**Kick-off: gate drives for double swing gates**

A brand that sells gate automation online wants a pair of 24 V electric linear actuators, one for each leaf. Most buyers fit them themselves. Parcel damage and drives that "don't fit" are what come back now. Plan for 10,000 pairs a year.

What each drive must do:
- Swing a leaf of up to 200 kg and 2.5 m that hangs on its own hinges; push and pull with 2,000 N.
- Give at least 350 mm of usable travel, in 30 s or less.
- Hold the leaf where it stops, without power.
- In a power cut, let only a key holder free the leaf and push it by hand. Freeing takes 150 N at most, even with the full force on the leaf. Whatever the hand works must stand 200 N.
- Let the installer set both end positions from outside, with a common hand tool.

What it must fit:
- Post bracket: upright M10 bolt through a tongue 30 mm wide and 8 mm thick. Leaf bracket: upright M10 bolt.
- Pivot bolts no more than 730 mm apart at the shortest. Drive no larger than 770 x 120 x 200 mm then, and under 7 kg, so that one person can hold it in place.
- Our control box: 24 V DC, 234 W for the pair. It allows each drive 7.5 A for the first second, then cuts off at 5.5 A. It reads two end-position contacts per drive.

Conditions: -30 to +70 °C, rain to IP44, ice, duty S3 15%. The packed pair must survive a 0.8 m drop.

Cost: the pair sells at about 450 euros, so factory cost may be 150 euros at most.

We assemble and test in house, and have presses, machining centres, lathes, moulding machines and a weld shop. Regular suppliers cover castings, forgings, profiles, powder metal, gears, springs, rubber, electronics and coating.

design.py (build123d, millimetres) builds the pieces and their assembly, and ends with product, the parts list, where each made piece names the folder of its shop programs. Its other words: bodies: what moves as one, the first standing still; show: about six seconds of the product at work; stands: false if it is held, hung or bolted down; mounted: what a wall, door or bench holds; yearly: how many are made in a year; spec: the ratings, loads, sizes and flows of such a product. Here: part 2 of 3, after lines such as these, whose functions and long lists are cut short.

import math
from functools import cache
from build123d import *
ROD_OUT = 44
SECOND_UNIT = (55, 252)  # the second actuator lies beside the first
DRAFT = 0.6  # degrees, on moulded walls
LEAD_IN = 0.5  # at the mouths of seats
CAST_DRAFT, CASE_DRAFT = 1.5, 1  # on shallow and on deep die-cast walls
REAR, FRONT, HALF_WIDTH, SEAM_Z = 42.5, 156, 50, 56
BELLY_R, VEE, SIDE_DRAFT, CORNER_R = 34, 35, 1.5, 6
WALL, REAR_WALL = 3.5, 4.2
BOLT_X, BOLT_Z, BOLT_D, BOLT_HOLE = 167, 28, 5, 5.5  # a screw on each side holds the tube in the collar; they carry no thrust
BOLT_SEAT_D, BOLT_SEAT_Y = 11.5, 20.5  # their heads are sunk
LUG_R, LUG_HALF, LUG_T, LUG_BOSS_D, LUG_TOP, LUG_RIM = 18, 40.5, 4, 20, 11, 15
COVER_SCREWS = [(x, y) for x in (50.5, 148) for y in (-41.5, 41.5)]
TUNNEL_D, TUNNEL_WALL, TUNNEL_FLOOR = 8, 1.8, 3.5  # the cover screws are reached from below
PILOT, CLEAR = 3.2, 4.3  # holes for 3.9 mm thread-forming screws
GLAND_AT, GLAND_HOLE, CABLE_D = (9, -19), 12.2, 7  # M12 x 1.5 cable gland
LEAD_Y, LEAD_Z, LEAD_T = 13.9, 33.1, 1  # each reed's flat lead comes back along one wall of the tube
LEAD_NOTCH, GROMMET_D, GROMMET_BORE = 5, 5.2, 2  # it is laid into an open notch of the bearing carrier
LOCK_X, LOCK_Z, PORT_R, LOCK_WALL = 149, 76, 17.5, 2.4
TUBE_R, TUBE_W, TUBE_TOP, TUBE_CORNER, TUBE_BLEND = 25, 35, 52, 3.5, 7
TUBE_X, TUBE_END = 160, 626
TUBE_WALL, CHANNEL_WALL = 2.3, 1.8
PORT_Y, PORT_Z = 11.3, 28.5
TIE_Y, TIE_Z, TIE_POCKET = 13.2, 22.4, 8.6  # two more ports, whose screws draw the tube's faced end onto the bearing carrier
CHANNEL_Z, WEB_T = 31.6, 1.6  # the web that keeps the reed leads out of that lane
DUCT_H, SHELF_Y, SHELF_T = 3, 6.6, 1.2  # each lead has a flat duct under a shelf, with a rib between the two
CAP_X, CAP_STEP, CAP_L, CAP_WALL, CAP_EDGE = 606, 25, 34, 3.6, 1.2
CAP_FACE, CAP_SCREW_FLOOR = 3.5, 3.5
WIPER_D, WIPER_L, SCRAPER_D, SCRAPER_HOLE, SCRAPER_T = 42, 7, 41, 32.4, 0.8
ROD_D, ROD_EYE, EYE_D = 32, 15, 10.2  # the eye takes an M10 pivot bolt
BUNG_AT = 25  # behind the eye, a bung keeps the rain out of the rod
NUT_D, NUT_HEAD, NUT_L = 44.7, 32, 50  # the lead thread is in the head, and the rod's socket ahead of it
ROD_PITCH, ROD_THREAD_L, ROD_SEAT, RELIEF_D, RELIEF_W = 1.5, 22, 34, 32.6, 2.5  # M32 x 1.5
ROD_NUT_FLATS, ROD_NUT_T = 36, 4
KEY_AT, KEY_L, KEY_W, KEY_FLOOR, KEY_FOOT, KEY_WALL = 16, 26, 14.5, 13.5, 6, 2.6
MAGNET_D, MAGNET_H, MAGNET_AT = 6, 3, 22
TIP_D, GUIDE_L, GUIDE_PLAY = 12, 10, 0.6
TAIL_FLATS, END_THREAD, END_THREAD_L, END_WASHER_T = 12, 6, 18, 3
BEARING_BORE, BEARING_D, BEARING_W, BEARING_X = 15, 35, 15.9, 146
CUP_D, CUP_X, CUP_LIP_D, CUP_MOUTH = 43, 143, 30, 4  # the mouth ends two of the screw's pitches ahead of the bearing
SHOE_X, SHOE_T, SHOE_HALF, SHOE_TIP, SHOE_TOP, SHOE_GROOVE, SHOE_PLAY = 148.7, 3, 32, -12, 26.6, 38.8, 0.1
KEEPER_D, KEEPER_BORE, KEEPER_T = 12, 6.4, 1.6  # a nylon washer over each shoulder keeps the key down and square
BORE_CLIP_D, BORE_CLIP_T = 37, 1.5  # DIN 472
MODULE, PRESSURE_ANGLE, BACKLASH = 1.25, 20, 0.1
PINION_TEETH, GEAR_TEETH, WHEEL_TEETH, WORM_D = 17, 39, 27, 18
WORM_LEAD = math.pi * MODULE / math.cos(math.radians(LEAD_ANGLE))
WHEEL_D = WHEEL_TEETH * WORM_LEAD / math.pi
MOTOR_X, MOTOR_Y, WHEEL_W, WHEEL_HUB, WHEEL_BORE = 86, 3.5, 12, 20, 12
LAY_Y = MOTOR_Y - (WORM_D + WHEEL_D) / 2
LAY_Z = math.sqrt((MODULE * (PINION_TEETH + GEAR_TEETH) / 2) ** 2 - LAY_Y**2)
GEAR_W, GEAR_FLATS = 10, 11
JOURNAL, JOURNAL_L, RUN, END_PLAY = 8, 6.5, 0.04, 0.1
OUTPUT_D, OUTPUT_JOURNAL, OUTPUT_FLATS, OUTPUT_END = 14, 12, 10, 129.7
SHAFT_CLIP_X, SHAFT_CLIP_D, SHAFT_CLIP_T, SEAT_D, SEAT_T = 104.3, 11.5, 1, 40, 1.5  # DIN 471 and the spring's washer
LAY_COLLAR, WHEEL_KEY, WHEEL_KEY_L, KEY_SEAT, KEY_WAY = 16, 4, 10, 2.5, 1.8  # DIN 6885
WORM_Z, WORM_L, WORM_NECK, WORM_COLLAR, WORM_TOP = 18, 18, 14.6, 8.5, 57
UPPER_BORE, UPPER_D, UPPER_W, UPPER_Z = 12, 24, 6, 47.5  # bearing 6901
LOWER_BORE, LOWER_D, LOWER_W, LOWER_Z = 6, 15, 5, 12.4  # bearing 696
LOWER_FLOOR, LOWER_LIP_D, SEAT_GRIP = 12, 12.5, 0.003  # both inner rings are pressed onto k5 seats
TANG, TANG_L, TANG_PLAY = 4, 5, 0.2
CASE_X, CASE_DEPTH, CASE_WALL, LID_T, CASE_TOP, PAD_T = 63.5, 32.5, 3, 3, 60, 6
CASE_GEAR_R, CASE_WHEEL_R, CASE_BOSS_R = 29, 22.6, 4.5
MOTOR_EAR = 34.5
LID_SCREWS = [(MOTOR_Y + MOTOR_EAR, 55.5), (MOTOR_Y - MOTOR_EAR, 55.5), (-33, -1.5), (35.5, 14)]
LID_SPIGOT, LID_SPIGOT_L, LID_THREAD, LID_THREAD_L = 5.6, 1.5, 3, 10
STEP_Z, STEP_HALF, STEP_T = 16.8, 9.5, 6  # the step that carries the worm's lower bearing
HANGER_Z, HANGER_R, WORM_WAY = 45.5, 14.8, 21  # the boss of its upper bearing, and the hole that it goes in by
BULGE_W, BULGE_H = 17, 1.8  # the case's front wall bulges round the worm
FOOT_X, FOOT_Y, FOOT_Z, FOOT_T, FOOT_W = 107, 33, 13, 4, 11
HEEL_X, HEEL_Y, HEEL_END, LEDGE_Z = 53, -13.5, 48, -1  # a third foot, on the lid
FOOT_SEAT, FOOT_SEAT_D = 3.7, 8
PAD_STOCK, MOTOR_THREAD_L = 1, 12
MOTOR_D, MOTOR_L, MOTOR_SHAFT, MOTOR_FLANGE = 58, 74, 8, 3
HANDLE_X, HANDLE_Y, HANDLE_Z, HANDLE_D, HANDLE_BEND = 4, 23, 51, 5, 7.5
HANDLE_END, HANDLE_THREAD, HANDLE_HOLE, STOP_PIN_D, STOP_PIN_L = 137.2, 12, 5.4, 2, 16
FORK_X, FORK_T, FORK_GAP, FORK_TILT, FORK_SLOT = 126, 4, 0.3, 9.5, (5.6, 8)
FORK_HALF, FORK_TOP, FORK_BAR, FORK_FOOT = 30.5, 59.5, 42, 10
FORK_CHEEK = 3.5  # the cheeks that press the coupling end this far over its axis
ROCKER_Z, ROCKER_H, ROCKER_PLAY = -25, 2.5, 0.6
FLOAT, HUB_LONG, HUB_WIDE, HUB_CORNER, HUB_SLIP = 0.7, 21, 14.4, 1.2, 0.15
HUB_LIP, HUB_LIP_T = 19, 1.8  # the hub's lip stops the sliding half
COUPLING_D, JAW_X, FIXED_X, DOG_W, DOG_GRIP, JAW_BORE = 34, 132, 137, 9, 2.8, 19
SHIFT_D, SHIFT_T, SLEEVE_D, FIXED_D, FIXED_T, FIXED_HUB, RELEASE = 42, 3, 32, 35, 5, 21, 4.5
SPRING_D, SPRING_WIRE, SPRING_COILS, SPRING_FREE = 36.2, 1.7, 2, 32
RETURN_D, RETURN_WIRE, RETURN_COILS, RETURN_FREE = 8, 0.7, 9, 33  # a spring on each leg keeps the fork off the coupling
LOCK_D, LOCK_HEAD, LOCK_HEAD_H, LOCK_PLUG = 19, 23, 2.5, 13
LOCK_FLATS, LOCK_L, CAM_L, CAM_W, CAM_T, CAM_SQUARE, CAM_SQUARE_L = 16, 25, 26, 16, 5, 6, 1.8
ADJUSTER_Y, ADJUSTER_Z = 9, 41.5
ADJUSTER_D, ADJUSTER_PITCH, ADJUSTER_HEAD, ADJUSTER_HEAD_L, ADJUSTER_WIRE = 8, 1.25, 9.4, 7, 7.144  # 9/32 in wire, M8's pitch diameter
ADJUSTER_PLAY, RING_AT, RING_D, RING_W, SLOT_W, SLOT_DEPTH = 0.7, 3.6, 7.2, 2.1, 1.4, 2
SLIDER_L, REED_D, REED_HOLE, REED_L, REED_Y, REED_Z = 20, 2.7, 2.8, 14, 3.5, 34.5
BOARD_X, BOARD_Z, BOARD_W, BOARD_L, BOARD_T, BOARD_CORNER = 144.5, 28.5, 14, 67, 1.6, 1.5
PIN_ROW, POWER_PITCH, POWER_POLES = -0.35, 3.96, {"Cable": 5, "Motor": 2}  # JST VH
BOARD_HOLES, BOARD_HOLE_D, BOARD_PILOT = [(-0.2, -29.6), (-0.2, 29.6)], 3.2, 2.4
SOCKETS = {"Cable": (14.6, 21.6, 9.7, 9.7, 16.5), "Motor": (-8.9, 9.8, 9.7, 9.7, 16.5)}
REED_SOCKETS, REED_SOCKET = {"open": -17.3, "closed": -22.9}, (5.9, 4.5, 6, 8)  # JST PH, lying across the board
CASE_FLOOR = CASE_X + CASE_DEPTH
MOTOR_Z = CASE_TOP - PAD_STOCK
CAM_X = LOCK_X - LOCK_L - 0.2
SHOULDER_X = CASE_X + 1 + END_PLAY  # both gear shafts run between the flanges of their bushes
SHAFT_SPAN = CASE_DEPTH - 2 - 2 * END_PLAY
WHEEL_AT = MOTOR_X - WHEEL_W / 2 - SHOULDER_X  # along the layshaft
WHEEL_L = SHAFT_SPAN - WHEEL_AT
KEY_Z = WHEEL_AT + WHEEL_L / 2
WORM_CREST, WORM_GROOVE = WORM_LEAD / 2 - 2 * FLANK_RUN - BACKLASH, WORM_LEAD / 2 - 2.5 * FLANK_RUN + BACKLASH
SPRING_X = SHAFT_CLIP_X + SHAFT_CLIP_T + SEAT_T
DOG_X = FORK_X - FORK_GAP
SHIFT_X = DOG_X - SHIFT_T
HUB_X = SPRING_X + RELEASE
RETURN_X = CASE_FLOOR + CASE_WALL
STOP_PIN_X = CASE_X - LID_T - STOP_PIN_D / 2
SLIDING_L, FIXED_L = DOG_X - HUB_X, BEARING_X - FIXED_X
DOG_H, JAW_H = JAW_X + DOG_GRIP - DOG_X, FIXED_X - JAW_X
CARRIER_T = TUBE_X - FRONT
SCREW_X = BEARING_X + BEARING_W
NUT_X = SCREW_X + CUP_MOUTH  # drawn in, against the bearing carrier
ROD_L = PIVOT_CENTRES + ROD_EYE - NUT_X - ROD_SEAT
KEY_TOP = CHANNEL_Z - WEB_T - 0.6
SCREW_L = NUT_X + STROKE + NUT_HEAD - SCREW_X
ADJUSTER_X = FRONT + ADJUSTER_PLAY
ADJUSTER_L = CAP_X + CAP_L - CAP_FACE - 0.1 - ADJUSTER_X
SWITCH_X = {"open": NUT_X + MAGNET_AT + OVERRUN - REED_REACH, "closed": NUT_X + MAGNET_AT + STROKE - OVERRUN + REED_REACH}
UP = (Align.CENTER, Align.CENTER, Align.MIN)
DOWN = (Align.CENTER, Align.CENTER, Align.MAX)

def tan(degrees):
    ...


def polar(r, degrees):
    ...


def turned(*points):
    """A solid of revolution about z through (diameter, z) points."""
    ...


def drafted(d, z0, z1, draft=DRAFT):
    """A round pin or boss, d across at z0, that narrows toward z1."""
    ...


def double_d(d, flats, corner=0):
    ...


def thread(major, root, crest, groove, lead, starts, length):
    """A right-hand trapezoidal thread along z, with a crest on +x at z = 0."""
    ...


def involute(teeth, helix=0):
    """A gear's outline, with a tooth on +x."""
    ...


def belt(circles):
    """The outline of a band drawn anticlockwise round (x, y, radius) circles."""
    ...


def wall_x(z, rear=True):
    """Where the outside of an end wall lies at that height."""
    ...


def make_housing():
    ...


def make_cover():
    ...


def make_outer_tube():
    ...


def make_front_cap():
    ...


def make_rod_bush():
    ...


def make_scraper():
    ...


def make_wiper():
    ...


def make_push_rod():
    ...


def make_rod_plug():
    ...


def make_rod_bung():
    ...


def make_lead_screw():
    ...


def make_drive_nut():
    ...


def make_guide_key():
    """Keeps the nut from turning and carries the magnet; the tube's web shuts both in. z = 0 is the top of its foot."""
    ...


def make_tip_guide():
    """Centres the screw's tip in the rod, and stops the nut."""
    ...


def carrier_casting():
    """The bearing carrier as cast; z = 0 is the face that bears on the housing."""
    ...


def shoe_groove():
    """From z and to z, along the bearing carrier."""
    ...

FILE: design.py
def make_bearing_carrier():
    seat, clip, mouth = BEARING_X - FRONT, SCREW_X - FRONT, NUT_X - FRONT
    start, end = shoe_groove()
    with BuildPart() as carrier:
        add(carrier_casting())
        add(turned((0, seat), (BEARING_D, seat), (BEARING_D, clip), (BORE_CLIP_D, clip), (BORE_CLIP_D, clip + BORE_CLIP_T + 0.1),
                   (BEARING_D, clip + BORE_CLIP_T + 0.1), (BEARING_D, mouth - 0.8), (BEARING_D + 1.6, mouth), (0, mouth)), mode=Mode.SUBTRACT)
        add(turned((SHOE_GROOVE, start), (CUP_D + 2, start), (CUP_D + 2, end), (SHOE_GROOVE, end)), mode=Mode.SUBTRACT)
    return carrier.part


def mirrored(right):
    return right + [(-y, z, r) for y, z, r in right[::-1]]


def rounded(corners):
    """An outline through (y, z, radius) corners."""
    with BuildSketch() as outline:
        Polygon(*[corner[:2] for corner in corners], align=None)
        for y, z, r in corners:
            fillet(outline.vertices().sort_by_distance((y, z, 0))[0], r)
    return outline.sketch


def shoe_corners():
    """(y, z, radius) round the thrust key."""
    slot = SHOE_GROOVE / 2 + 2 * SHOE_PLAY
    return mirrored([(slot, slot, slot - 0.1), (slot, SHOE_TIP, 2), (SHOE_HALF, SHOE_TIP, 3), (SHOE_HALF, SHOE_TOP, 2)])


def make_thrust_key():
    with BuildPart() as key:
        extrude(rounded(shoe_corners()), SHOE_T, dir=(0, 0, 1))
    return key.part


# ---------------------------------------------------------------- gearbox


def case_outline(inset=0):
    right_top, left_top, left_low, right_low = [(*at, CASE_BOSS_R - inset) for at in LID_SCREWS]
    return belt([right_top, left_top, (LAY_Y, LAY_Z, CASE_WHEEL_R - inset), left_low, (0, 0, CASE_GEAR_R - inset), right_low])


@cache
def case_room():
    """The hollow of the gear case; z = 0 is its open face."""
    with BuildPart() as room:
        with BuildSketch() as outline:
            add(case_outline(CASE_WALL - 0.6))
            with Locations((0, CASE_TOP - PAD_T + 0.6)):
                Rectangle(4 * HALF_WIDTH, 2 * PAD_T, align=(Align.CENTER, Align.MIN), mode=Mode.SUBTRACT)
            with Locations(*LID_SCREWS):
                Circle(CASE_BOSS_R - 0.5, mode=Mode.SUBTRACT)
            fillet([v for v in outline.vertices() if any(abs(math.dist((v.X, v.Y), at) - CASE_BOSS_R + 0.5) < 0.01 for at in LID_SCREWS)], 1.5)
        extrude(amount=CASE_DEPTH, taper=CASE_DRAFT)
        with BuildSketch(Plane.XY.offset(CASE_DEPTH)):
            with Locations((MOTOR_Y, STEP_Z - STEP_T - 0.3)):
                RectangleRounded(2 * STEP_HALF + 0.6, STEP_T + 0.6, 1.8, align=(Align.CENTER, Align.MIN))
        extrude(amount=CASE_FLOOR - MOTOR_X + STEP_HALF, dir=(0, 0, -1), taper=CASE_DRAFT, mode=Mode.SUBTRACT)
        with BuildPart(mode=Mode.SUBTRACT):  # the boss of the worm's upper bearing
            with BuildSketch(Plane.XY.offset(CASE_DEPTH)):
                with Locations((MOTOR_Y, HANGER_Z - 0.2)):
                    RectangleRounded(2 * HANGER_R, CASE_TOP - HANGER_Z, 2, align=(Align.CENTER, Align.MIN))
            extrude(amount=CASE_DEPTH, dir=(0, 0, -1), taper=CASE_DRAFT)
            with BuildSketch(Plane.XZ):
                add(belt([(MOTOR_Y, MOTOR_X - CASE_X, HANGER_R), (MOTOR_Y, CASE_DEPTH, HANGER_R + 1)]))
            extrude(amount=-CASE_TOP, mode=Mode.INTERSECT)
        with BuildSketch(Plane.XY.offset(CASE_DEPTH)):  # room for the worm's thread
            with Locations((MOTOR_Y, (STEP_Z + HANGER_Z) / 2)):
                RectangleRounded(BULGE_W - 2 * CASE_WALL + 1, HANGER_Z - STEP_Z - 1.2, 1.5)
        extrude(amount=BULGE_H - 0.6, taper=10)
    return room.part


def case_bushes():
    """Where the gear shafts pass: y, z, the bush's outside diameter and its length in the seat."""
    return [(0, 0, OUTPUT_JOURNAL + 2, 8), (LAY_Y, LAY_Z, JOURNAL + 2, JOURNAL_L)]


def worm_core():
    """The hole through the motor's pad as cast, which a slide forms."""
    with BuildPart() as core:
        with Locations(Plane((MOTOR_Y, 0, MOTOR_X - CASE_X), x_dir=(1, 0, 0), z_dir=(0, 1, 0))):
            add(turned((0, HANGER_Z - 1), (WORM_WAY - 1, HANGER_Z - 1), (WORM_WAY - 0.6, UPPER_Z + 0.4), (UPPER_D - 1.5, UPPER_Z + 0.4),
                       (UPPER_D - 0.5, MOTOR_Z - 0.75), (UPPER_D + 2 * LEAD_IN, MOTOR_Z), (UPPER_D + 1.2, CASE_TOP + 1), (0, CASE_TOP + 1)))
    return core.part


@cache
def case_casting():
    back = CASE_DEPTH + CASE_WALL
    with BuildPart() as case:
        extrude(case_outline(), back, taper=CASE_DRAFT)
        fillet(case.faces().sort_by(Axis.Z)[-1].edges(), 2.5)
        for y, z, d, length in case_bushes():
            with Locations((y, z)):
                add(drafted(d + 7, back - 1, CASE_DEPTH + length, 3))
        with BuildSketch(Plane.XY.offset(CASE_DEPTH)):
            with Locations((-FOOT_Y, FOOT_Z + FOOT_T / 2), (FOOT_Y, FOOT_Z + FOOT_T / 2)):
                RectangleRounded(FOOT_W + 0.6, FOOT_T + 2 * (FOOT_X - CASE_FLOOR) * tan(CASE_DRAFT), 1.2)
        extrude(amount=FOOT_X + FOOT_W / 2 - CASE_FLOOR, taper=CASE_DRAFT)
        with BuildSketch(Plane.XY.offset(CASE_DEPTH)):
            with Locations((MOTOR_Y, CASE_TOP - 0.6)):
                RectangleRounded(BULGE_W + 0.4, CASE_TOP - STEP_Z + 1, 2.5, align=(Align.CENTER, Align.MAX))
        extrude(amount=CASE_WALL + BULGE_H, taper=2)
        add(case_room(), mode=Mode.SUBTRACT)
        add(worm_core(), mode=Mode.SUBTRACT)
        for y, z, d, length in case_bushes():
            with Locations((y, z)):
                add(drafted(d - 0.6, CASE_DEPTH, CASE_DEPTH + length, 2), mode=Mode.SUBTRACT)
                add(drafted(d + 2 * LEAD_IN, CASE_DEPTH, CASE_DEPTH + 1, 45), mode=Mode.SUBTRACT)
        with Locations((-HANDLE_Y, HANDLE_Z), (HANDLE_Y, HANDLE_Z)):
            add(drafted(HANDLE_HOLE + 0.3, CASE_DEPTH, back, 3), mode=Mode.SUBTRACT)
        with Locations(*LID_SCREWS):
            add(drafted(LID_SPIGOT + 0.3, 0, LID_SPIGOT_L + 0.3, 3), mode=Mode.SUBTRACT)
    return case.part


def make_gear_case():
    motor, top = MOTOR_X - CASE_X, MOTOR_Z
    with BuildPart() as case:
        add(case_casting())
        for y, z, d, length in case_bushes():
            with Locations((y, z, CASE_DEPTH)):
                Cylinder(d / 2, length, align=UP, mode=Mode.SUBTRACT)
        with Locations(*LID_SCREWS):
            Cylinder(LID_THREAD / 2, LID_THREAD_L, align=UP, mode=Mode.SUBTRACT)
        with Locations(Plane((MOTOR_Y, 0, motor), x_dir=(1, 0, 0), z_dir=(0, 1, 0))):
            with Locations((0, 0, top)):
                Box(4 * HALF_WIDTH, 4 * HALF_WIDTH, PAD_T, align=UP, mode=Mode.SUBTRACT)
                for d, low in ((UPPER_D, UPPER_Z), (WORM_WAY, HANGER_Z - 1), (LOWER_D, LOWER_FLOOR), (LOWER_LIP_D, STEP_Z - STEP_T - 1)):
                    Cylinder(d / 2, top - low, align=DOWN, mode=Mode.SUBTRACT)
                with Locations((-MOTOR_EAR, 0), (MOTOR_EAR, 0)):
                    Cylinder(2, MOTOR_THREAD_L, align=DOWN, mode=Mode.SUBTRACT)
        with Locations(Plane((0, FOOT_Z + FOOT_SEAT + 1, FOOT_X - CASE_X), x_dir=(1, 0, 0), z_dir=(0, 1, 0))):
            with Locations((-FOOT_Y, 0), (FOOT_Y, 0)):
                CounterBoreHole(CLEAR / 2, FOOT_SEAT_D / 2, 1, FOOT_T + 2)
    return case.part


def lid_bushes():
    return [(0, 0), (LAY_Y, LAY_Z)]


@cache
def lid_casting():
    """z = 0 is the face that closes the gear case."""
    with BuildPart() as lid:
        extrude(case_outline(PAD_STOCK + 0.1), LID_T, dir=(0, 0, -1), taper=3)
        with Locations(*lid_bushes()):
            add(drafted(JOURNAL + 8.5, 1 - LID_T, -JOURNAL_L, 3))
            add(drafted(JOURNAL + 1.4, 0, -JOURNAL_L, 2), mode=Mode.SUBTRACT)
            add(drafted(JOURNAL + 2 + 2 * LEAD_IN, 0, -1, 45), mode=Mode.SUBTRACT)
        with Locations(*LID_SCREWS):
            add(drafted(LID_SPIGOT, 0, LID_SPIGOT_L, 3))
            add(drafted(LID_THREAD + 0.6, -LID_T, LID_SPIGOT_L, 2), mode=Mode.SUBTRACT)
        with Locations((-HANDLE_Y, HANDLE_Z), (HANDLE_Y, HANDLE_Z)):
            add(drafted(HANDLE_HOLE + 0.3, -LID_T, 0, 3), mode=Mode.SUBTRACT)
        with BuildSketch(Plane.XY.offset(-1)):
            with Locations((HEEL_Y, FOOT_Z + FOOT_T / 2)):
                RectangleRounded(FOOT_W + 0.6, FOOT_T + 2 * (CASE_X - 1 - HEEL_X) * tan(CAST_DRAFT), 1.2)
        extrude(amount=CASE_X - 1 - HEEL_END, dir=(0, 0, -1), taper=CAST_DRAFT)
    return lid.part


def make_gear_lid():
    with BuildPart() as lid:
        add(lid_casting())
        with Locations(*lid_bushes()):
            Cylinder(JOURNAL / 2 + 1, JOURNAL_L, align=DOWN, mode=Mode.SUBTRACT)
        with Locations(Plane((HEEL_Y, FOOT_Z + FOOT_SEAT + 1, HEEL_X - CASE_X), x_dir=(1, 0, 0), z_dir=(0, 1, 0))):
            CounterBoreHole(CLEAR / 2, FOOT_SEAT_D / 2, 1, FOOT_T + 2)
    return lid.part


def worm_profile(stock=0):
    """(diameter, z) along the worm's blank, with that stock on its bearing seats; z = 0 is the lower end of its thread."""
    tip, collar, shoulder, top = LOWER_Z - WORM_Z, LOWER_Z + LOWER_W - WORM_Z, UPPER_Z - WORM_Z, WORM_TOP - WORM_Z
    lower, upper, outside = LOWER_BORE + SEAT_GRIP + stock, UPPER_BORE + SEAT_GRIP + stock, WORM_D + 2 * MODULE
    return [(LOWER_BORE - 1, tip), (lower, tip + 0.5 + stock / 2), (lower, collar), (WORM_COLLAR, collar), (WORM_COLLAR, 0), (outside, 0),
            (outside, WORM_L), (WORM_NECK, WORM_L), (WORM_NECK, shoulder), (upper, shoulder), (upper, top - 0.5 - stock / 2), (UPPER_BORE - 1, top)]


def clip_groove(z):
    """For a DIN 471 circlip on a 12 mm shaft."""
    return turned((SHAFT_CLIP_D, z), (OUTPUT_D, z), (OUTPUT_D, z + SHAFT_CLIP_T + 0.1), (SHAFT_CLIP_D, z + SHAFT_CLIP_T + 0.1))


def make_worm():
    # The hardened flanks are polished instead of ground
    profile = worm_profile()
    top = profile[-1][1]
    with BuildPart() as worm:
        add(thread(WORM_D + 2 * MODULE, WORM_D - 2.5 * MODULE, WORM_CREST, WORM_GROOVE, WORM_LEAD, 1, WORM_L))
        add(turned((0, profile[0][1]), *profile[:5], (0, 0)))
        with BuildPart():
            add(turned((0, WORM_L), *profile[7:], (0, top)))
            add(clip_groove(UPPER_Z + UPPER_W - WORM_Z), mode=Mode.SUBTRACT)
            with Locations((0, 0, top)):
                Box(2 * UPPER_BORE, TANG + TANG_PLAY, TANG_L, align=DOWN, mode=Mode.SUBTRACT)
    return worm.part


def layshaft_profile():
    """(diameter, z) along the layshaft's blank; z = 0 is the pinion's rear face."""
    journal, seat, tips, end = JOURNAL - RUN, WHEEL_BORE - 0.02, MODULE * (PINION_TEETH + 2), SHAFT_SPAN + JOURNAL_L
    return [(journal - 1, -JOURNAL_L), (journal, 0.5 - JOURNAL_L), (journal, 0), (tips, 0), (tips, GEAR_W + 0.5), (LAY_COLLAR, GEAR_W + 0.5),
            (LAY_COLLAR, WHEEL_AT), (seat, WHEEL_AT),
            (seat, SHAFT_SPAN - 0.7), (seat - 1, SHAFT_SPAN - 0.2), (journal, SHAFT_SPAN - 0.2), (journal, end - 0.5), (journal - 1, end)]


def make_layshaft():
    profile = layshaft_profile()
    with BuildPart() as shaft:
        extrude(involute(PINION_TEETH), profile[4][1])
        add(turned((0, profile[0][1]), *profile[:3], (0, 0)))
        add(turned((0, profile[5][1]), *profile[5:], (0, profile[-1][1])))
        with BuildSketch(Plane.YZ.offset(WHEEL_BORE / 2 - KEY_SEAT)):
            with Locations((0, KEY_Z)):
                SlotOverall(WHEEL_KEY_L, WHEEL_KEY, rotation=90)
        extrude(amount=WHEEL_KEY, mode=Mode.SUBTRACT)
    return shaft.part


def output_profile():
    """(diameter, z) along the output shaft; z = 0 is its rear shoulder."""
    rear, front, end = JOURNAL - RUN, OUTPUT_JOURNAL - RUN, OUTPUT_END - SHOULDER_X
    return [(rear - 1, -JOURNAL_L), (rear, 0.5 - JOURNAL_L), (rear, 0), (OUTPUT_D - 0.6, 0), (OUTPUT_D, 0.3), (OUTPUT_D, SHAFT_SPAN),
            (front, SHAFT_SPAN), (front, end - 0.4), (front - 0.8, end)]


def output_flats():
    """From z, to z and across: one pair for the gear, one for the coupling's hub."""
    return [(-1, GEAR_W + 0.1, GEAR_FLATS), (HUB_X - SHOULDER_X - 0.1, OUTPUT_END - SHOULDER_X + 1, OUTPUT_FLATS)]


def output_grooves():
    """Where the circlips' grooves begin: behind the spring's seat, and ahead of the hub."""
    return [SHAFT_CLIP_X - SHOULDER_X - 0.1, DOG_X + HUB_LIP_T - SHOULDER_X]


def make_output_shaft():
    profile = output_profile()
    with BuildPart() as shaft:
        add(turned((0, profile[0][1]), *profile, (0, profile[-1][1])))
        add([clip_groove(z) for z in output_grooves()], mode=Mode.SUBTRACT)
        for start, end, across in output_flats():
            with Locations(*[(0, y * (across / 2 + 2), start) for y in (-1, 1)]):
                Box(OUTPUT_D, 4, end - start, align=UP, mode=Mode.SUBTRACT)
    return shaft.part


def gear_bore():
    return double_d(OUTPUT_D + 0.15, GEAR_FLATS + 0.15, 0.4)


def make_spur_gear():
    with BuildPart() as gear:
        extrude(involute(GEAR_TEETH), GEAR_W)
        extrude(gear_bore(), GEAR_W, mode=Mode.SUBTRACT)
    return gear.part


# ---------------------------------------------------------------- release


def dogs():
    with BuildSketch() as teeth:
        Circle(COUPLING_D / 2)
        Rectangle(DOG_W, COUPLING_D, mode=Mode.INTERSECT)
        Rectangle(COUPLING_D, HUB_LIP + 2 * FLOAT, mode=Mode.SUBTRACT)
        fillet(teeth.vertices(), 0.5)
    return teeth.sketch


def jaw_gap():
    with BuildSketch() as gap:
        Circle(JAW_BORE / 2)
        Rectangle(DOG_W + 2 * (FLOAT + 0.1), 2 * FIXED_D)
    return gap.sketch


def hub_outline(wide=HUB_WIDE, long=HUB_LONG):
    with BuildSketch() as outline:
        RectangleRounded(long, wide, HUB_CORNER)
    return outline.sketch


def hub_bore():
    return double_d(OUTPUT_JOURNAL + 0.1, OUTPUT_FLATS + 0.15, 0.4)


def sliding_bore():
    return hub_outline(HUB_WIDE + 2 * HUB_SLIP, HUB_LONG + 2 * FLOAT)


def fixed_bore():
    return double_d(BEARING_BORE + 0.15, TAIL_FLATS + 0.15, 0.4)


def make_coupling_hub():
    """z = 0 is the face of its lip that stops the sliding coupling."""
    with BuildPart() as hub:
        extrude(hub_outline(), -SLIDING_L)
        extrude(hub_outline(HUB_LIP), HUB_LIP_T)
        extrude(hub_bore(), SLIDING_L, both=True, mode=Mode.SUBTRACT)
    return hub.part


def make_sliding_coupling():
    """z = 0 is the face at the roots of its dogs."""
    with BuildPart() as coupling:
        Cylinder(SLEEVE_D / 2, SLIDING_L, align=DOWN)
        Cylinder(SHIFT_D / 2, SHIFT_T, align=DOWN)
        extrude(dogs(), DOG_H, dir=(0, 0, 1))
        extrude(sliding_bore(), -SLIDING_L, mode=Mode.SUBTRACT)
    return coupling.part


def make_fixed_coupling():
    """z = 0 is the face at the roots of its jaws."""
    with BuildPart() as coupling:
        add(turned((0, -FIXED_L), (FIXED_HUB, -FIXED_L), (FIXED_HUB, -FIXED_T), (FIXED_D, -FIXED_T), (FIXED_D, JAW_H), (0, JAW_H)))
        extrude(jaw_gap(), JAW_H, dir=(0, 0, 1), mode=Mode.SUBTRACT)
        extrude(fixed_bore(), -FIXED_L, mode=Mode.SUBTRACT)
    return coupling.part


def make_coupling_spring():
    return make_ring(SPRING_D - 2 * SPRING_WIRE, SPRING_D, SHIFT_X - SPRING_X)


def make_fork_spring():
    return make_ring(RETURN_D - 2 * RETURN_WIRE, RETURN_D, FORK_X - RETURN_X)


def fork_corners():
    """(y, z, radius) round the release fork, from the notch in its foot."""
    notch, foot, ear = FORK_T / 2 + 0.1, ROCKER_Z - ROCKER_H, HANDLE_Y - FORK_SLOT[0]
    return mirrored([(notch, ROCKER_Z + 0.4, 0.5), (notch, foot, 1), (FORK_FOOT, foot, 4), (FORK_HALF, -FORK_FOOT, 12),
                     (FORK_HALF, FORK_TOP, 5), (ear, FORK_TOP, 3), (ear - 4, FORK_TOP - 2.5, 3)])


def fork_window():
    """Clears the coupling's dogs below and its flange above, so that the cheeks press beside the axis.."""
    dog, flange = COUPLING_D / 2 + FLOAT + 0.2, SHIFT_D / 2 + FLOAT + 0.5
    return mirrored([(dog, -dog, dog - 0.1), (dog, FORK_CHEEK, 2), (flange, FORK_CHEEK, 2), (flange, FORK_BAR, 14)])


def fork_slots():
    return [(y, HANDLE_Z + 0.5) for y in (-HANDLE_Y, HANDLE_Y)]


def make_release_fork():
    with BuildPart() as fork:
        with BuildSketch():
            add(rounded(fork_corners()))
            add(rounded(fork_window()), mode=Mode.SUBTRACT)
            with Locations(*fork_slots()):
                SlotOverall(*FORK_SLOT[::-1], rotation=90, mode=Mode.SUBTRACT)
        extrude(amount=FORK_T)
    return fork.part


def cam_outline():
    with BuildSketch() as outline:
        Circle(CAM_W / 2)
        Rectangle(CAM_L, CAM_W, align=(Align.MIN, Align.CENTER))
        fillet(outline.vertices().group_by(Axis.X)[-1], 3)
    return outline.sketch


def cam_hole():
    with BuildSketch() as hole:
        RectangleRounded(CAM_SQUARE + 0.2, CAM_SQUARE + 0.2, 0.3)
    return hole.sketch


def make_lock_cam():
    """Sits on the 6 mm square of the lock's plug."""
    with BuildPart() as cam:
        extrude(cam_outline(), CAM_T)
        extrude(cam_hole(), CAM_T, mode=Mode.SUBTRACT)
    return cam.part


def make_release_handle():
    with BuildPart() as handle:
        with BuildLine() as path:
            FilletPolyline((HANDLE_END, -HANDLE_Y), (HANDLE_X, -HANDLE_Y), (HANDLE_X, HANDLE_Y), (HANDLE_END, HANDLE_Y), radius=HANDLE_BEND)
        with BuildSketch(Plane.YZ.offset(HANDLE_END)):
            with Locations((-HANDLE_Y, 0)):
                Circle(HANDLE_D / 2)
        sweep(path=path.wire())
        with Locations((STOP_PIN_X, 0, 0)):
            Cylinder(STOP_PIN_D / 2, 2 * (HANDLE_Y + HANDLE_D), rotation=(90, 0, 0), mode=Mode.SUBTRACT)
    return handle.part


# ---------------------------------------------------------------- limit switches and board


def make_adjuster():
    head, ring = ADJUSTER_L - ADJUSTER_HEAD_L, ADJUSTER_L - RING_AT
    with BuildPart() as screw:
        add(turned((0, 0), (ADJUSTER_D - 1.6, 0), (ADJUSTER_D, 0.8), (ADJUSTER_D, head - 2), (ADJUSTER_WIRE, head - 2), (ADJUSTER_WIRE, head),
                   (ADJUSTER_HEAD, head), (ADJUSTER_HEAD, ring - RING_W), (RING_D, ring - RING_W),
                   (RING_D, ring), (ADJUSTER_HEAD, ring), (ADJUSTER_HEAD, ADJUSTER_L - 0.3), (ADJUSTER_HEAD - 0.6, ADJUSTER_L), (0, ADJUSTER_L)))
        with Locations((0, 0, ADJUSTER_L)):
            Box(2 * ADJUSTER_HEAD, SLOT_W, SLOT_DEPTH, align=DOWN, mode=Mode.SUBTRACT)
    return screw.part


@cache
def slider_moulding():
    """Rides on its adjuster over a shelf of the switch channel, and hangs its reed beside that shelf; z = 0 is its middle."""
    outer, top, low = TUBE_W / 2 - CHANNEL_WALL - 1.7, TUBE_TOP - CHANNEL_WALL - 1.7, CHANNEL_Z + DUCT_H + SHELF_T + 1.7
    with BuildPart() as slider:
        with BuildSketch(Plane.XY.offset(-SLIDER_L / 2)):
            with Locations((ADJUSTER_Y, ADJUSTER_Z)):
                Circle(ADJUSTER_D / 2 + 1.4)
            for corner in ((outer, top, 1.5), (outer, low, 1.5)):
                add(belt([(ADJUSTER_Y, ADJUSTER_Z, corner[2]), corner]))
            add(belt([(REED_Y, REED_Z, REED_HOLE / 2 + 1.25), (REED_Y + 1.5, ADJUSTER_Z - 1.5, 1.5)]))
        extrude(amount=SLIDER_L, taper=0.5)
        with Locations((ADJUSTER_Y, ADJUSTER_Z)):
            add(drafted(ADJUSTER_D - ADJUSTER_PITCH + 0.1, -SLIDER_L / 2, SLIDER_L / 2, 0.5), mode=Mode.SUBTRACT)
        with Locations((REED_Y, REED_Z)):
            add(drafted(REED_D - 0.3, -SLIDER_L / 2, SLIDER_L / 2, 0.5), mode=Mode.SUBTRACT)
    return slider.part


def make_switch_slider():
    with BuildPart() as slider:
        add(slider_moulding())
        with Locations((ADJUSTER_Y, ADJUSTER_Z)):
            Cylinder(ADJUSTER_D / 2, SLIDER_L, mode=Mode.SUBTRACT)
        with Locations((REED_Y, REED_Z)):
            Cylinder(REED_HOLE / 2, SLIDER_L, mode=Mode.SUBTRACT)
    return slider.part


def make_terminal_board():
    with BuildPart() as board:
        with BuildSketch():
            RectangleRounded(BOARD_W, BOARD_L, BOARD_CORNER)
            with Locations(*BOARD_HOLES):
                Circle(BOARD_HOLE_D / 2, mode=Mode.SUBTRACT)
            for name, poles in POWER_POLES.items():
                with Locations((PIN_ROW, SOCKETS[name][0])):
                    with GridLocations(0, POWER_PITCH, 1, poles):
                        Circle(0.85, mode=Mode.SUBTRACT)
                    with Locations((-3.4, -1.5 - POWER_PITCH * (poles - 1) / 2)):  # the socket's keying peg
                        Circle(0.725, mode=Mode.SUBTRACT)
        extrude(amount=BOARD_T)
    return board.part


# ---------------------------------------------------------------- bought parts


def make_motor():
    """Steel can with its magnets, end shields and a two-eared flange; z = 0 is the mounting face."""
    can, bore, spigot = MOTOR_D, MOTOR_SHAFT + 0.06, UPPER_Z + UPPER_W + END_PLAY - MOTOR_Z
    with BuildPart() as motor:
        add(turned((bore, -1), (UPPER_D - 4, -1), (UPPER_D - 4, spigot), (UPPER_D - 1, spigot), (UPPER_D - RUN, spigot + 0.5), (UPPER_D - RUN, 0),
                   (can, 0), (can, MOTOR_L - 3),
                   (can - 6, MOTOR_L), (20, MOTOR_L), (18, MOTOR_L + 4), (0, MOTOR_L + 4), (0, MOTOR_L + 2.5), (bore, MOTOR_L + 2.5),
                   (bore, MOTOR_L - 4), (22, MOTOR_L - 4), (22, MOTOR_L - 2), (can - 7, MOTOR_L - 2), (can - 4, MOTOR_L - 4), (can - 4, 64), (43, 64),
                   (43, 24), (can - 4, 24), (can - 4, 6), (bore, 6)))
        with BuildSketch():
            add(belt([(0, MOTOR_EAR, 5), (-20, 0, 8), (0, -MOTOR_EAR, 5), (20, 0, 8)]))
            Circle(can / 2 - 1, mode=Mode.SUBTRACT)
            with Locations((0, -MOTOR_EAR), (0, MOTOR_EAR)):
                Circle(2.25, mode=Mode.SUBTRACT)
        extrude(amount=MOTOR_FLANGE)
        with Locations(Rot(0, 0, 30) * Pos(can / 2 - 1, 0, 8)):  # outlet of the brush leads
            Box(6, 10, 6)
    return motor.part


def make_armature():
    tip, shaft = WORM_TOP - TANG_L + 0.5 - MOTOR_Z, MOTOR_SHAFT - 0.01
    with BuildPart() as rotor:
        add(turned((0, tip), (shaft - 1, tip), (shaft, tip + 0.5), (shaft, 6.1), (12, 6.1), (12, 8), (20, 8), (20, 18), (34, 20), (36, 26), (42, 26),
                   (42, 62), (36, 62), (32, 68), (12, 68), (12, MOTOR_L - 4.1), (shaft, MOTOR_L - 4.1), (shaft, MOTOR_L + 2), (0, MOTOR_L + 2)))
        with Locations(*[(0, side * (TANG + MOTOR_SHAFT) / 2, tip) for side in (-1, 1)]):
            Box(MOTOR_SHAFT, MOTOR_SHAFT, TANG_L, align=UP, mode=Mode.SUBTRACT)
    return rotor.part


def wheel_gap(u):
    """The gap that the worm's thread sweeps in its wheel, u from the wheel's middle plane."""
    pitch, advance, sides = WHEEL_D / 2, WORM_LEAD / 2 / math.pi, []

    def depth(radius):  # of that circle of the worm, under the pitch line
        return math.sqrt(radius**2 - u**2) - WORM_D / 2

    def flank(h, side):  # where the thread's flank lies along the worm, at that depth
        y = WORM_D / 2 + h
        return advance * math.atan2(u, y) + side * (WORM_LEAD / 4 + 0.02 - (math.hypot(u, y) - WORM_D / 2) * tan(PRESSURE_ANGLE))

    def contact(h, side):  # it touches the wheel when its normal passes through the pitch point
        along = -h * 0.002 / (flank(h + 0.001, side) - flank(h - 0.001, side))
        return polar(math.hypot(pitch - h, along), math.degrees(math.atan2(along, pitch - h) - (along - flank(h, side)) / pitch))

    tip, root, mouth = depth(WORM_D / 2 + MODULE), depth(WORM_D / 2 + 1.25 * MODULE), -1.6 * MODULE
    for side in (-1, 1):
        sides.append([polar(pitch - root, math.degrees(flank(tip, side) / pitch)), *[contact(tip + (mouth - tip) * k / 5, side) for k in range(6)]])
    with BuildSketch(Plane.XY.offset(WHEEL_W / 2 + u)) as gap:
        with BuildLine():
            Polyline(sides[0][1], sides[0][0], sides[1][0], sides[1][1])
            for points in sides:
                Spline(points[1:])
            Line(sides[0][-1], sides[1][-1])
        make_face()
    return gap.sketch


def make_worm_wheel():
    """Its throated rim wraps the worm, so that each tooth bears along a line. A gap lies on +x."""
    with BuildPart() as gap:
        loft([wheel_gap((WHEEL_W + 0.6) * (k / 6 - 0.5)) for k in range(7)])
    outside = WHEEL_D + 3 * MODULE
    with BuildPart() as wheel:
        add(turned((WHEEL_BORE + 1, 0), (outside, 0), (outside, WHEEL_W), (WHEEL_HUB, WHEEL_W), (WHEEL_HUB, WHEEL_L - 0.5), (WHEEL_HUB - 1, WHEEL_L),
                   (WHEEL_BORE, WHEEL_L), (WHEEL_BORE, 0.5)))
        with Locations((0, 0, WHEEL_W / 2)):
            Torus((WORM_D + WHEEL_D) / 2, WORM_D / 2 - MODULE, mode=Mode.SUBTRACT)
        with PolarLocations(0, WHEEL_TEETH):
            add(gap.part, mode=Mode.SUBTRACT)
        Box(WHEEL_BORE / 2 + KEY_WAY, WHEEL_KEY, WHEEL_L, align=(Align.MIN, Align.CENTER, Align.MIN), mode=Mode.SUBTRACT)
    return wheel.part


def make_lock_barrel():
    with BuildPart() as barrel:
        extrude(double_d(LOCK_D, LOCK_FLATS), -LOCK_L)
        Cylinder(LOCK_HEAD / 2, LOCK_HEAD_H, align=UP)
        chamfer(barrel.edges().group_by(Axis.Z)[-1], 1)
        Cylinder(LOCK_PLUG / 2 + 0.05, 3 * LOCK_L, mode=Mode.SUBTRACT)
    return barrel.part


def make_lock_plug():
    root = CAM_X - LOCK_X
    with BuildPart() as plug:
        add(turned((0, root), (LOCK_PLUG, root), (LOCK_PLUG, LOCK_HEAD_H), (LOCK_PLUG - 2, LOCK_HEAD_H), (LOCK_PLUG - 4, LOCK_HEAD_H - 0.8),
                   (0, LOCK_HEAD_H - 0.8)))
        with Locations((0, 0, LOCK_HEAD_H)):
            Box(7.8, 2.3, 15, align=DOWN, mode=Mode.SUBTRACT)  # keyway
        with Locations((0, 0, root)):
            Box(CAM_SQUARE, CAM_SQUARE, CAM_SQUARE_L, align=DOWN)
            with Locations((0, 0, -CAM_SQUARE_L)):
                Cylinder(2, CAM_SQUARE_L + 6, align=UP, mode=Mode.SUBTRACT)
    return plug.part


def make_nut(d, across, height):
    with BuildPart() as nut:
        with BuildSketch():
            RegularPolygon(across / 2, 6, major_radius=False)
            Circle(d / 2, mode=Mode.SUBTRACT)
        extrude(amount=height)
        add(turned((0, 0), (across, 0), (1.16 * across, 0.046 * across), (1.16 * across, height - 0.046 * across), (across, height), (0, height)),
            mode=Mode.INTERSECT)
    return nut.part


def make_insert_nut():
    """ISO 7040 M5, with the crown that holds its nylon ring."""
    with BuildPart() as nut:
        add(make_nut(5, 8, 4.7))
        add(turned((5, 4.7), (7.5, 4.7), (7.5, 5.5), (6.4, 6.2), (5, 6.2)))
    return nut.part


def gland_hexagon(low, high):
    with BuildPart() as hexagon:
        with BuildSketch(Plane.XY.offset(low)):
            RegularPolygon(7.5, 6, major_radius=False)
        extrude(amount=high - low)
        add(turned((0, low), (17.4, low), (17.4, high - 0.75), (15.9, high), (0, high)), mode=Mode.INTERSECT)
    return hexagon.part


def make_gland_body():
    with BuildPart() as body:
        add(gland_hexagon(1, 5))
        add(turned((0, -7), (10.6, -7), (12, -6.3), (12, 1.5), (12.4, 1.5), (12.4, 13.86), (0, 13.86)))
        add(turned((0, -7), (7.8, -7), (7.8, 5), (9.8, 5), (9.8, 14), (0, 14)), mode=Mode.SUBTRACT)
    return body.part


def make_gland_seal():
    """The insert that grips the cable, and the ring under the hexagon."""
    with BuildPart() as seal:
        add(turned((CABLE_D, 5), (9.7, 5), (9.7, 14.7), (8.2, 19.53), (CABLE_D, 19.53)))
        add(turned((12.2, 0), (15, 0), (15, 1), (12.2, 1)))
    return seal.part


def make_gland_dome():
    with BuildPart() as dome_nut:
        add(gland_hexagon(6, 13.44))
        with BuildSketch(Plane.XZ):
            with BuildLine():
                Polyline((4.7, 21), (0, 21), (0, 6), (7.2, 6), (7.2, 14.7))
                RadiusArc((7.2, 14.7), (4.7, 21), -6.3)
            make_face()
        revolve(axis=Axis.Z)
        add(turned((0, 5), (12.5, 5), (12.5, 14.07), (9.8, 14.8), (8.4, 19.53), (8.4, 22), (0, 22)), mode=Mode.SUBTRACT)
    return dome_nut.part

def make_flanged_bush(bore, length, flange):
    outside, end = bore + 2, 1 - length
    with BuildPart() as bush:
        add(turned((bore, end), (outside - 0.9, end), (outside, end + 0.8), (outside, 0), (flange, 0), (flange, 1), (bore + 0.6, 1), (bore, 0.7)))
    return bush.part


def make_ring(bore, outside, height):
    with BuildPart() as ring:
        Cylinder(outside / 2, height, align=UP)
        Hole(bore / 2)
    return ring.part


def make_screw(d, length, head, height, socket, dome_d=None, point=0.6, pin=0):
    """A screw with a flat or domed head over z = 0, and a hexagon socket, a cross recess or five lobes round a pin."""
    with BuildPart() as screw:
        tip = (0.8 if point > 1 else d - 2 * point, -length)
        add(turned((0, -length), tip, (d, point - length), (d, 0), (0, 0)))
        with BuildSketch(Plane.XZ):
            with BuildLine():
                rim = (head / 2, height * (0.15 if dome_d and point < 1 else 0.55 if dome_d else 0.9))
                crown = ((dome_d or head - 0.2 * height) / 2, height)
                Polyline(crown, (0, height), (0, 0), (head / 2, 0), rim)
                SagittaArc(rim, crown, -0.1 * math.dist(rim, crown))
            make_face()
        revolve(axis=Axis.Z)
        with BuildSketch(Plane.XY.offset(height)):
            if pin:  # keeps ordinary drivers out
                Circle(0.36 * socket)
                with PolarLocations(0.37 * socket, 5):
                    Circle(0.13 * socket)
                Circle(pin / 2, mode=Mode.SUBTRACT)
            elif point > 1:
                Rectangle(socket, 0.2 * socket)
                Rectangle(0.2 * socket, socket)
            else:
                RegularPolygon(socket / 2, 6, major_radius=False)
        extrude(amount=-0.6 * height, mode=Mode.SUBTRACT)
    return screw.part


def make_circlip(groove, thickness, width, lug, gap, way):
    """DIN 471 on a shaft (way 1) or DIN 472 in a bore (way -1)."""
    r = groove / 2
    with BuildPart() as clip:
        with BuildSketch():
            Circle(max(r, r + way * width))
            Circle(min(r, r + way * width), mode=Mode.SUBTRACT)
            eyes = [polar(r + way * lug / 2, side * math.degrees((gap + lug) / 2 / (r + way * lug / 2)) - 90) for side in (-1, 1)]
            with Locations(*eyes):
                Circle(lug / 2 - 0.05)
                Circle(lug / 4, mode=Mode.SUBTRACT)
            Rectangle(gap + lug / 2, 2 * r, align=(Align.CENTER, Align.MAX), mode=Mode.SUBTRACT)
        extrude(amount=thickness)
    return clip.part


def make_wheel_key():
    with BuildPart() as key:
        with BuildSketch():
            SlotOverall(WHEEL_KEY_L, WHEEL_KEY)
        extrude(amount=WHEEL_KEY)
    return key.part


def make_spring_pin(d, length):
    with BuildPart() as pin:
        add(turned((0.6 * d, -length), (0.8 * d, -length), (d, 0.2 * d - length), (d, -0.2 * d), (0.8 * d, 0), (0.6 * d, 0)))
        Box(0.12 * d, d, length, align=(Align.CENTER, Align.MAX, Align.MAX), mode=Mode.SUBTRACT)
    return pin.part


def make_round(d, length):
    with BuildPart() as piece:
        Cylinder(d / 2, length, align=UP)
        chamfer(piece.edges().filter_by(GeomType.CIRCLE), 0.2)
    return piece.part


def make_o_ring():
    with BuildPart() as ring:
        Torus(4.25, 0.75)
    return ring.part


def make_socket(length, width, height):
    with BuildPart() as socket:
        Box(width, length, height, align=UP)
        with Locations((0, 0, 2)):
            Box(width - 1.6, length - 1.6, height, align=UP, mode=Mode.SUBTRACT)
            Box(width, 2.2, height, align=(Align.MAX, Align.CENTER, Align.MIN), mode=Mode.SUBTRACT)  # keyway
    return socket.part


def make_plug(length, width, height, top):
    with BuildPart() as plug:
        with Locations((0, 0, 2)):
            Box(width - 1.54, length - 1.54, top - 2, align=UP)
            Box(width / 2, 2, top - 2, align=(Align.MAX, Align.CENTER, Align.MIN))  # key
        with Locations((0, 0, top)):
            Box(width - 0.8, length - 0.4, 1.2, align=DOWN)
    return plug.part


# ---------------------------------------------------------------- placing


def ahead(x, y=0, z=0, turn=0):
    """A piece whose z points along the rod."""
    return Location(Plane((x, y, z), x_dir=(0, 1, 0), z_dir=(1, 0, 0))) * Rot(0, 0, turn)


def astern(x, y=0, z=0, turn=0):
    """A piece whose z points toward the post."""
    return ahead(x, y, z, turn) * Rot(180, 0, 0)


UNITS = [Pos(0, 0, BELLY_R), Pos(*SECOND_UNIT, BELLY_R)]


def pair(piece, *places):
    """The copies of a piece in both actuators."""
    return [unit * place * piece for unit in UNITS for place in places or [Pos()]]


LAY_BEARING = math.degrees(math.atan2(LAY_Z, LAY_Y))
LAY_TURN = LAY_BEARING * (1 + GEAR_TEETH / PINION_TEETH) + 180 + 180 / PINION_TEETH  # brings the teeth into mesh
WHEEL_GAP = LAY_TURN % (360 / WHEEL_TEETH)
WORM_TURN = -90 - 360 * (LAY_Z + math.radians(WHEEL_GAP) * WHEEL_D / 2 - WORM_Z) / WORM_LEAD
WORM_AXIS = Pos(MOTOR_X, MOTOR_Y, 0) * Rot(0, 0, WORM_TURN)
NUT_AT = NUT_X + ROD_OUT
GUIDE_END = SCREW_X + SCREW_L + GUIDE_L
GLAND = Pos(wall_x(GLAND_AT[1]), *GLAND_AT) * Rot(0, -DRAFT, 0) * astern(0)
BOLTS = [Pos(BOLT_X, side * BOLT_SEAT_Y, BOLT_Z) * Rot(-90 * side, 0, 0) for side in (-1, 1)]
SLIDERS = [ahead(SWITCH_X["open"]), ahead(SWITCH_X["closed"]) * Rot(0, 180, 0)]
ADJUSTERS = [(ADJUSTER_Y, ADJUSTER_Z), (-ADJUSTER_Y, ADJUSTER_Z)]
ON_BOARD = {name: Pos(BOARD_X, size[0], BOARD_Z + BOARD_T) for name, size in SOCKETS.items()}
ON_REED_PADS = [Pos(BOARD_X + PIN_ROW, y, BOARD_Z + BOARD_T) * Rot(0, 0, 90) for y in REED_SOCKETS.values()]
HANDLE_LEGS = (-HANDLE_Y, HANDLE_Y)

if __name__ == "__main__":
    tapping_screw = make_screw(3.9, 16, 7.4, 3.2, 4, 4.9, 3.1)
    shaft_clip = make_circlip(SHAFT_CLIP_D, SHAFT_CLIP_T, 1.8, 3.3, 3.3, 1)
    assembly = Compound(children=[
        *pair(make_housing()),  # Housing
        *pair(make_cover()),  # Cover
        *pair(make_screw(3.9, 16, 7.4, 3.2, 3.9, 4.9, 3.1, pin=1), *[Pos(x, y, SEAM_Z - TUNNEL_FLOOR) * Rot(180, 0, 0) for x, y in COVER_SCREWS]),  # Cover screw
        *pair(make_flanged_bush(10, 7, 18), Pos(0, 0, LUG_TOP), Rot(180, 0, 0) * Pos(0, 0, LUG_TOP)),  # Pivot bush
        *pair(make_gland_body(), GLAND),  # Cable gland
        *pair(make_gland_seal(), GLAND),  # Gland seal
        *pair(make_gland_dome(), GLAND),  # Gland dome nut
        *pair(make_nut(12, 15, 2.8), GLAND * Pos(0, 0, -REAR_WALL - 2.8)),  # Gland nut
        *pair(make_lock_barrel(), ahead(LOCK_X, 0, LOCK_Z, -90)),  # Lock barrel
        *pair(make_lock_plug(), ahead(LOCK_X, 0, LOCK_Z, -90)),  # Lock plug
        *pair(make_lock_cam(), ahead(CAM_X - CAM_T, 0, LOCK_Z, -90)),  # Lock cam
        *pair(make_screw(4, 10, 7.6, 2.2, 2.5, 3.1, 0.5), astern(CAM_X - CAM_T, 0, LOCK_Z)),  # Cam screw
        *pair(make_nut(LOCK_D, 22, 3), astern(LOCK_X - LOCK_WALL, 0, LOCK_Z)),  # Lock nut
        *pair(make_outer_tube(), ahead(TUBE_X)),  # Outer tube
        *pair(make_screw(BOLT_D, 12, 9.5, 2.75, 3, 3.8), *BOLTS),  # Collar bolt
        *pair(make_screw(3.9, 25, 7.4, 3.2, 4, 4.9, 3.1), *[astern(FRONT, y, TIE_Z) for y in (-TIE_Y, TIE_Y)]),  # Tube screw
        *pair(make_front_cap(), ahead(CAP_X)),  # Front cap
        *pair(make_screw(3.9, 19, 7.4, 3.2, 4, 4.9, 3.1), *[ahead(TUBE_END + CAP_SCREW_FLOOR, y, PORT_Z) for y in (-PORT_Y, PORT_Y)]),  # Cap screw
        *pair(make_rod_bush(), ahead(TUBE_END)),  # Rod bush
        *pair(make_wiper(), ahead(CAP_X + CAP_L - CAP_FACE - SCRAPER_T - WIPER_L)),  # Wiper
        *pair(make_scraper(), ahead(CAP_X + CAP_L - CAP_FACE - SCRAPER_T)),  # Ice scraper
        *pair(make_push_rod(), ahead(NUT_AT + ROD_SEAT)),  # Push rod
        *pair(make_rod_plug(), ahead(NUT_AT + ROD_SEAT + ROD_L)),  # Rod plug
        *pair(make_rod_bung(), ahead(NUT_AT + ROD_SEAT + ROD_L - BUNG_AT)),  # Rod bung
        *pair(make_drive_nut(), ahead(NUT_AT)),  # Drive nut
        *pair(make_nut(ROD_D, ROD_NUT_FLATS, ROD_NUT_T), ahead(NUT_AT + NUT_L)),  # Rod nut
        *pair(make_guide_key(), Pos(NUT_AT + KEY_AT, 0, KEY_FLOOR + KEY_FOOT)),  # Guide key
        *pair(make_round(MAGNET_D, MAGNET_H), Pos(NUT_AT + MAGNET_AT, 0, KEY_TOP - MAGNET_H)),  # Magnet
        *pair(make_lead_screw(), ahead(SCREW_X)),  # Lead screw
        *pair(make_tip_guide(), ahead(SCREW_X + SCREW_L)),  # Tip guide
        *pair(make_ring(6.4, 17, END_WASHER_T), ahead(GUIDE_END), astern(FIXED_X)),  # End washer
        *pair(make_screw(6, 16, 10.5, 3.3, 4, 4.4), ahead(GUIDE_END + END_WASHER_T), astern(FIXED_X - END_WASHER_T)),  # End screw
        *pair(make_bearing_carrier(), ahead(FRONT)),  # Bearing carrier
        *pair(make_thrust_key(), ahead(SHOE_X)),  # Thrust key
        *pair(make_ring(KEEPER_BORE, KEEPER_D, KEEPER_T), *[Pos(BOARD_X + x, y, BOARD_Z - KEEPER_T) for x, y in BOARD_HOLES]),  # Keeper washer
        *pair(make_ring(GROMMET_BORE, GROMMET_D, CARRIER_T), ahead(FRONT, LEAD_Y, LEAD_Z), ahead(FRONT, -LEAD_Y, LEAD_Z)),  # Lead grommet
        *pair(make_ring(BEARING_BORE, 21.4, BEARING_W), ahead(BEARING_X)),  # Bearing inner ring
        *pair(make_ring(21.6, BEARING_D, BEARING_W), ahead(BEARING_X)),  # Bearing outer ring
        *pair(make_circlip(BORE_CLIP_D, BORE_CLIP_T, 3.4, 5.4, 6.8, -1), ahead(SCREW_X + 0.05)),  # Bore circlip
        *pair(make_fixed_coupling(), astern(FIXED_X, turn=180)),  # Fixed coupling
        *pair(make_sliding_coupling(), ahead(DOG_X)),  # Sliding coupling
        *pair(make_coupling_hub(), ahead(DOG_X)),  # Coupling hub
        *pair(make_coupling_spring(), ahead(SPRING_X)),  # Coupling spring
        *pair(make_ring(12.5, SEAT_D, SEAT_T), ahead(SPRING_X - SEAT_T)),  # Spring seat
        *pair(shaft_clip, ahead(SHAFT_CLIP_X), ahead(DOG_X + HUB_LIP_T), WORM_AXIS * Pos(0, 0, UPPER_Z + UPPER_W)),  # Shaft circlip
        *pair(make_release_fork(), ahead(FORK_X)),  # Release fork
        *pair(make_fork_spring(), *[ahead(RETURN_X, y, HANDLE_Z) for y in HANDLE_LEGS]),  # Fork spring
        *pair(make_release_handle(), Pos(0, 0, HANDLE_Z)),  # Release handle
        *pair(make_spring_pin(STOP_PIN_D, STOP_PIN_L), *[Pos(STOP_PIN_X, y + STOP_PIN_L / 2, HANDLE_Z) * Rot(-90, 0, 0) for y in HANDLE_LEGS]),  # Stop pin
        *pair(make_insert_nut(), *[ahead(FORK_X + FORK_T, y, HANDLE_Z) for y in HANDLE_LEGS]),  # Handle nut
        *pair(make_gear_case(), ahead(CASE_X)),  # Gear case
        *pair(make_gear_lid(), ahead(CASE_X)),  # Gear lid
        *pair(make_screw(3, 10, 5.7, 1.65, 2, 2.3, 0.4), *[astern(CASE_X - LID_T, y, z) for y, z in LID_SCREWS]),  # Lid screw
        *pair(tapping_screw, *[Pos(*at, FOOT_Z + FOOT_SEAT) for at in ((FOOT_X, -FOOT_Y), (FOOT_X, FOOT_Y), (HEEL_X, HEEL_Y))]),  # Foot screw
        *pair(make_flanged_bush(JOURNAL, 7.5, 15), ahead(CASE_X), ahead(CASE_X, LAY_Y, LAY_Z), astern(CASE_FLOOR, LAY_Y, LAY_Z)),  # Shaft bush
        *pair(make_flanged_bush(OUTPUT_JOURNAL, 9, 20), astern(CASE_FLOOR)),  # Output bush
        *pair(make_output_shaft(), ahead(SHOULDER_X)),  # Output shaft
        *pair(make_spur_gear(), ahead(SHOULDER_X + 0.1)),  # Spur gear
        *pair(make_layshaft(), ahead(SHOULDER_X, LAY_Y, LAY_Z, LAY_TURN)),  # Layshaft
        *pair(make_wheel_key(), ahead(SHOULDER_X + KEY_Z, LAY_Y, LAY_Z, LAY_TURN) * Pos(WHEEL_BORE / 2 - KEY_SEAT, 0, 0) * Rot(0, 90, 0)),  # Wheel key
        *pair(make_worm_wheel(), ahead(SHOULDER_X + WHEEL_AT, LAY_Y, LAY_Z, LAY_TURN)),  # Worm wheel
        *pair(make_worm(), WORM_AXIS * Pos(0, 0, WORM_Z)),  # Worm
        *pair(make_ring(UPPER_BORE, 15.8, UPPER_W), WORM_AXIS * Pos(0, 0, UPPER_Z)),  # Upper inner ring
        *pair(make_ring(16, UPPER_D, UPPER_W), WORM_AXIS * Pos(0, 0, UPPER_Z)),  # Upper outer ring
        *pair(make_ring(LOWER_BORE, 8.9, LOWER_W), WORM_AXIS * Pos(0, 0, LOWER_Z)),  # Lower inner ring
        *pair(make_ring(9.1, LOWER_D, LOWER_W), WORM_AXIS * Pos(0, 0, LOWER_Z)),  # Lower outer ring
        *pair(make_motor(), Pos(MOTOR_X, MOTOR_Y, MOTOR_Z)),  # Motor
        *pair(make_armature(), WORM_AXIS * Pos(0, 0, MOTOR_Z)),  # Motor armature
        *pair(make_screw(4, 10, 7.6, 2.2, 2.5, 3.1, 0.5), *[Pos(MOTOR_X, y, MOTOR_Z + MOTOR_FLANGE) for y, z in LID_SCREWS[:2]]),  # Motor screw
        *pair(make_adjuster(), *[ahead(ADJUSTER_X, y, z) for y, z in ADJUSTERS]),  # Adjusting screw
        *pair(make_o_ring(), *[ahead(ADJUSTER_X + ADJUSTER_L - RING_AT - RING_W / 2, y, z) for y, z in ADJUSTERS]),  # Friction ring
        *pair(make_switch_slider(), *SLIDERS),  # Switch slider
        *pair(make_round(REED_D, REED_L), *[slider * Pos(REED_Y, REED_Z, -REED_L / 2) for slider in SLIDERS]),  # Reed switch
        *pair(make_terminal_board(), Pos(BOARD_X, 0, BOARD_Z)),  # Terminal board
        *pair(make_screw(2.9, 13, 5.5, 2.4, 3, 3.6, 2.3), *[Pos(BOARD_X + x, y, BOARD_Z + BOARD_T) for x, y in BOARD_HOLES]),  # Board screw
        *pair(make_socket(*SOCKETS["Cable"][1:4]), ON_BOARD["Cable"]),  # Cable socket
        *pair(make_socket(*SOCKETS["Motor"][1:4]), ON_BOARD["Motor"]),  # Motor socket
        *pair(make_socket(*REED_SOCKET[:3]), *ON_REED_PADS),  # Reed socket
        *pair(make_plug(*SOCKETS["Cable"][1:]), ON_BOARD["Cable"]),  # Cable plug
        *pair(make_plug(*SOCKETS["Motor"][1:]), ON_BOARD["Motor"]),  # Motor plug
        *pair(make_plug(*REED_SOCKET), *ON_REED_PADS),  # Reed plug
    ])


def made(folder, material, finish):
    return {"folder": folder, "material": material, "finish": finish}


def tapped(d, pitch, start, end, male=False):
    return {"male": male, "d": d, "pitch": pitch, "from": start, "to": end}


def bush(size, flange, grams):
    return {"bought": f"flanged plain bush {size}, flange {flange}, plastic", "material": "filled pa6 with solid lubricant",
            "finish": "dark grey plastic", "grams": grams}


def connector(name, grams):
    return {"bought": name, "material": "pa6", "finish": "white plastic", "grams": grams}


SHELL, NOSE = "#2c333d plastic", "#3d4441 plastic"
MOTOR = ("brushed DC motor 24 V 60 W, 3750 rpm unloaded, 3150 rpm and 0.185 N m at 3.2 A, 0.45 N m at 7.5 A, 58 mm can, 24 mm spigot, "
         "tang shaft, ball bearings, with thermal cut-out")
THRUST_BEARING = "double-row angular contact ball bearing 3202-2RS, 15 x 35 x 15.9, sealed, static rating 7.5 kN"
LOCK = "cam lock 19 x 25, without its cam, 2 keys, keyed alike"
GLAND_NAME = "cable gland M12 x 1.5, cable 3.5 to 7 mm, nylon, IP68"
PIECES = {
    "Housing": made("housing", "PA6-GF30", SHELL),
    "Cover": made("cover", "PA6-GF30", SHELL),
    "Outer tube": made("outer_tube", "aluminium 6063-T6", "anodised aluminium"),
    "Front cap": made("front_cap", "PA6-GF30", NOSE),
    "Rod bush": made("rod_bush", "acetal (POM)", "white plastic"),
    "Ice scraper": made("ice_scraper", "stainless steel 304", "stainless steel"),
    "Push rod": made("push_rod", "stainless steel 304",
                     "polished stainless steel") | {"threads": [tapped(ROD_D, ROD_PITCH, [0, 0, 0], [0, 0, ROD_THREAD_L], True)]},
    "Rod plug": made("rod_plug", "TPE", "#2b2a2a plastic"),
    "Rod bung": made("rod_bung", "TPE", "#2b2a2a plastic"),
    "Drive nut": made("drive_nut", "acetal (POM)",
                      "white plastic") | {"threads": [tapped(ROD_D, ROD_PITCH, [0, 0, NUT_HEAD + RELIEF_W], [0, 0, NUT_L])]},
    "Guide key": made("guide_key", "PA6", "black plastic"),
    "Lead screw": made("lead_screw", "stainless steel 303", "polished stainless steel"),
    "Tip guide": made("tip_guide", "acetal (POM)", "white plastic"),
    "Bearing carrier": made("bearing_carrier", "aluminium A380", "aluminium"),
    "Thrust key": made("thrust_key", "structural steel S355", "zinc steel"),
    "Fixed coupling": made("fixed_coupling", "sintered steel", "blackened steel"),
    "Sliding coupling": made("sliding_coupling", "sintered steel", "blackened steel"),
    "Coupling hub": made("coupling_hub", "sintered steel", "blackened steel"),
    "Coupling spring": made("coupling_spring", "stainless steel 304", "stainless steel"),
    "Fork spring": made("fork_spring", "stainless steel 304", "stainless steel"),
    "Release fork": made("release_fork", "structural steel S355", "zinc steel"),
    "Lock cam": made("lock_cam", "sintered steel", "blackened steel"),
    "Release handle": made("release_handle", "stainless steel 304", "stainless steel"),  # cold-drawn wire that yields at 600 MPa
    "Gear case": made("gear_case", "aluminium A380", "aluminium"),
    "Gear lid": made("gear_lid", "aluminium A380", "aluminium"),
    "Output shaft": made("output_shaft", "steel C45", "phosphated steel"),
    "Spur gear": made("spur_gear", "sintered steel", "blackened steel"),
    "Layshaft": made("layshaft", "steel C45", "steel"),
    "Worm": made("worm", "stainless steel 420", "polished stainless steel"),
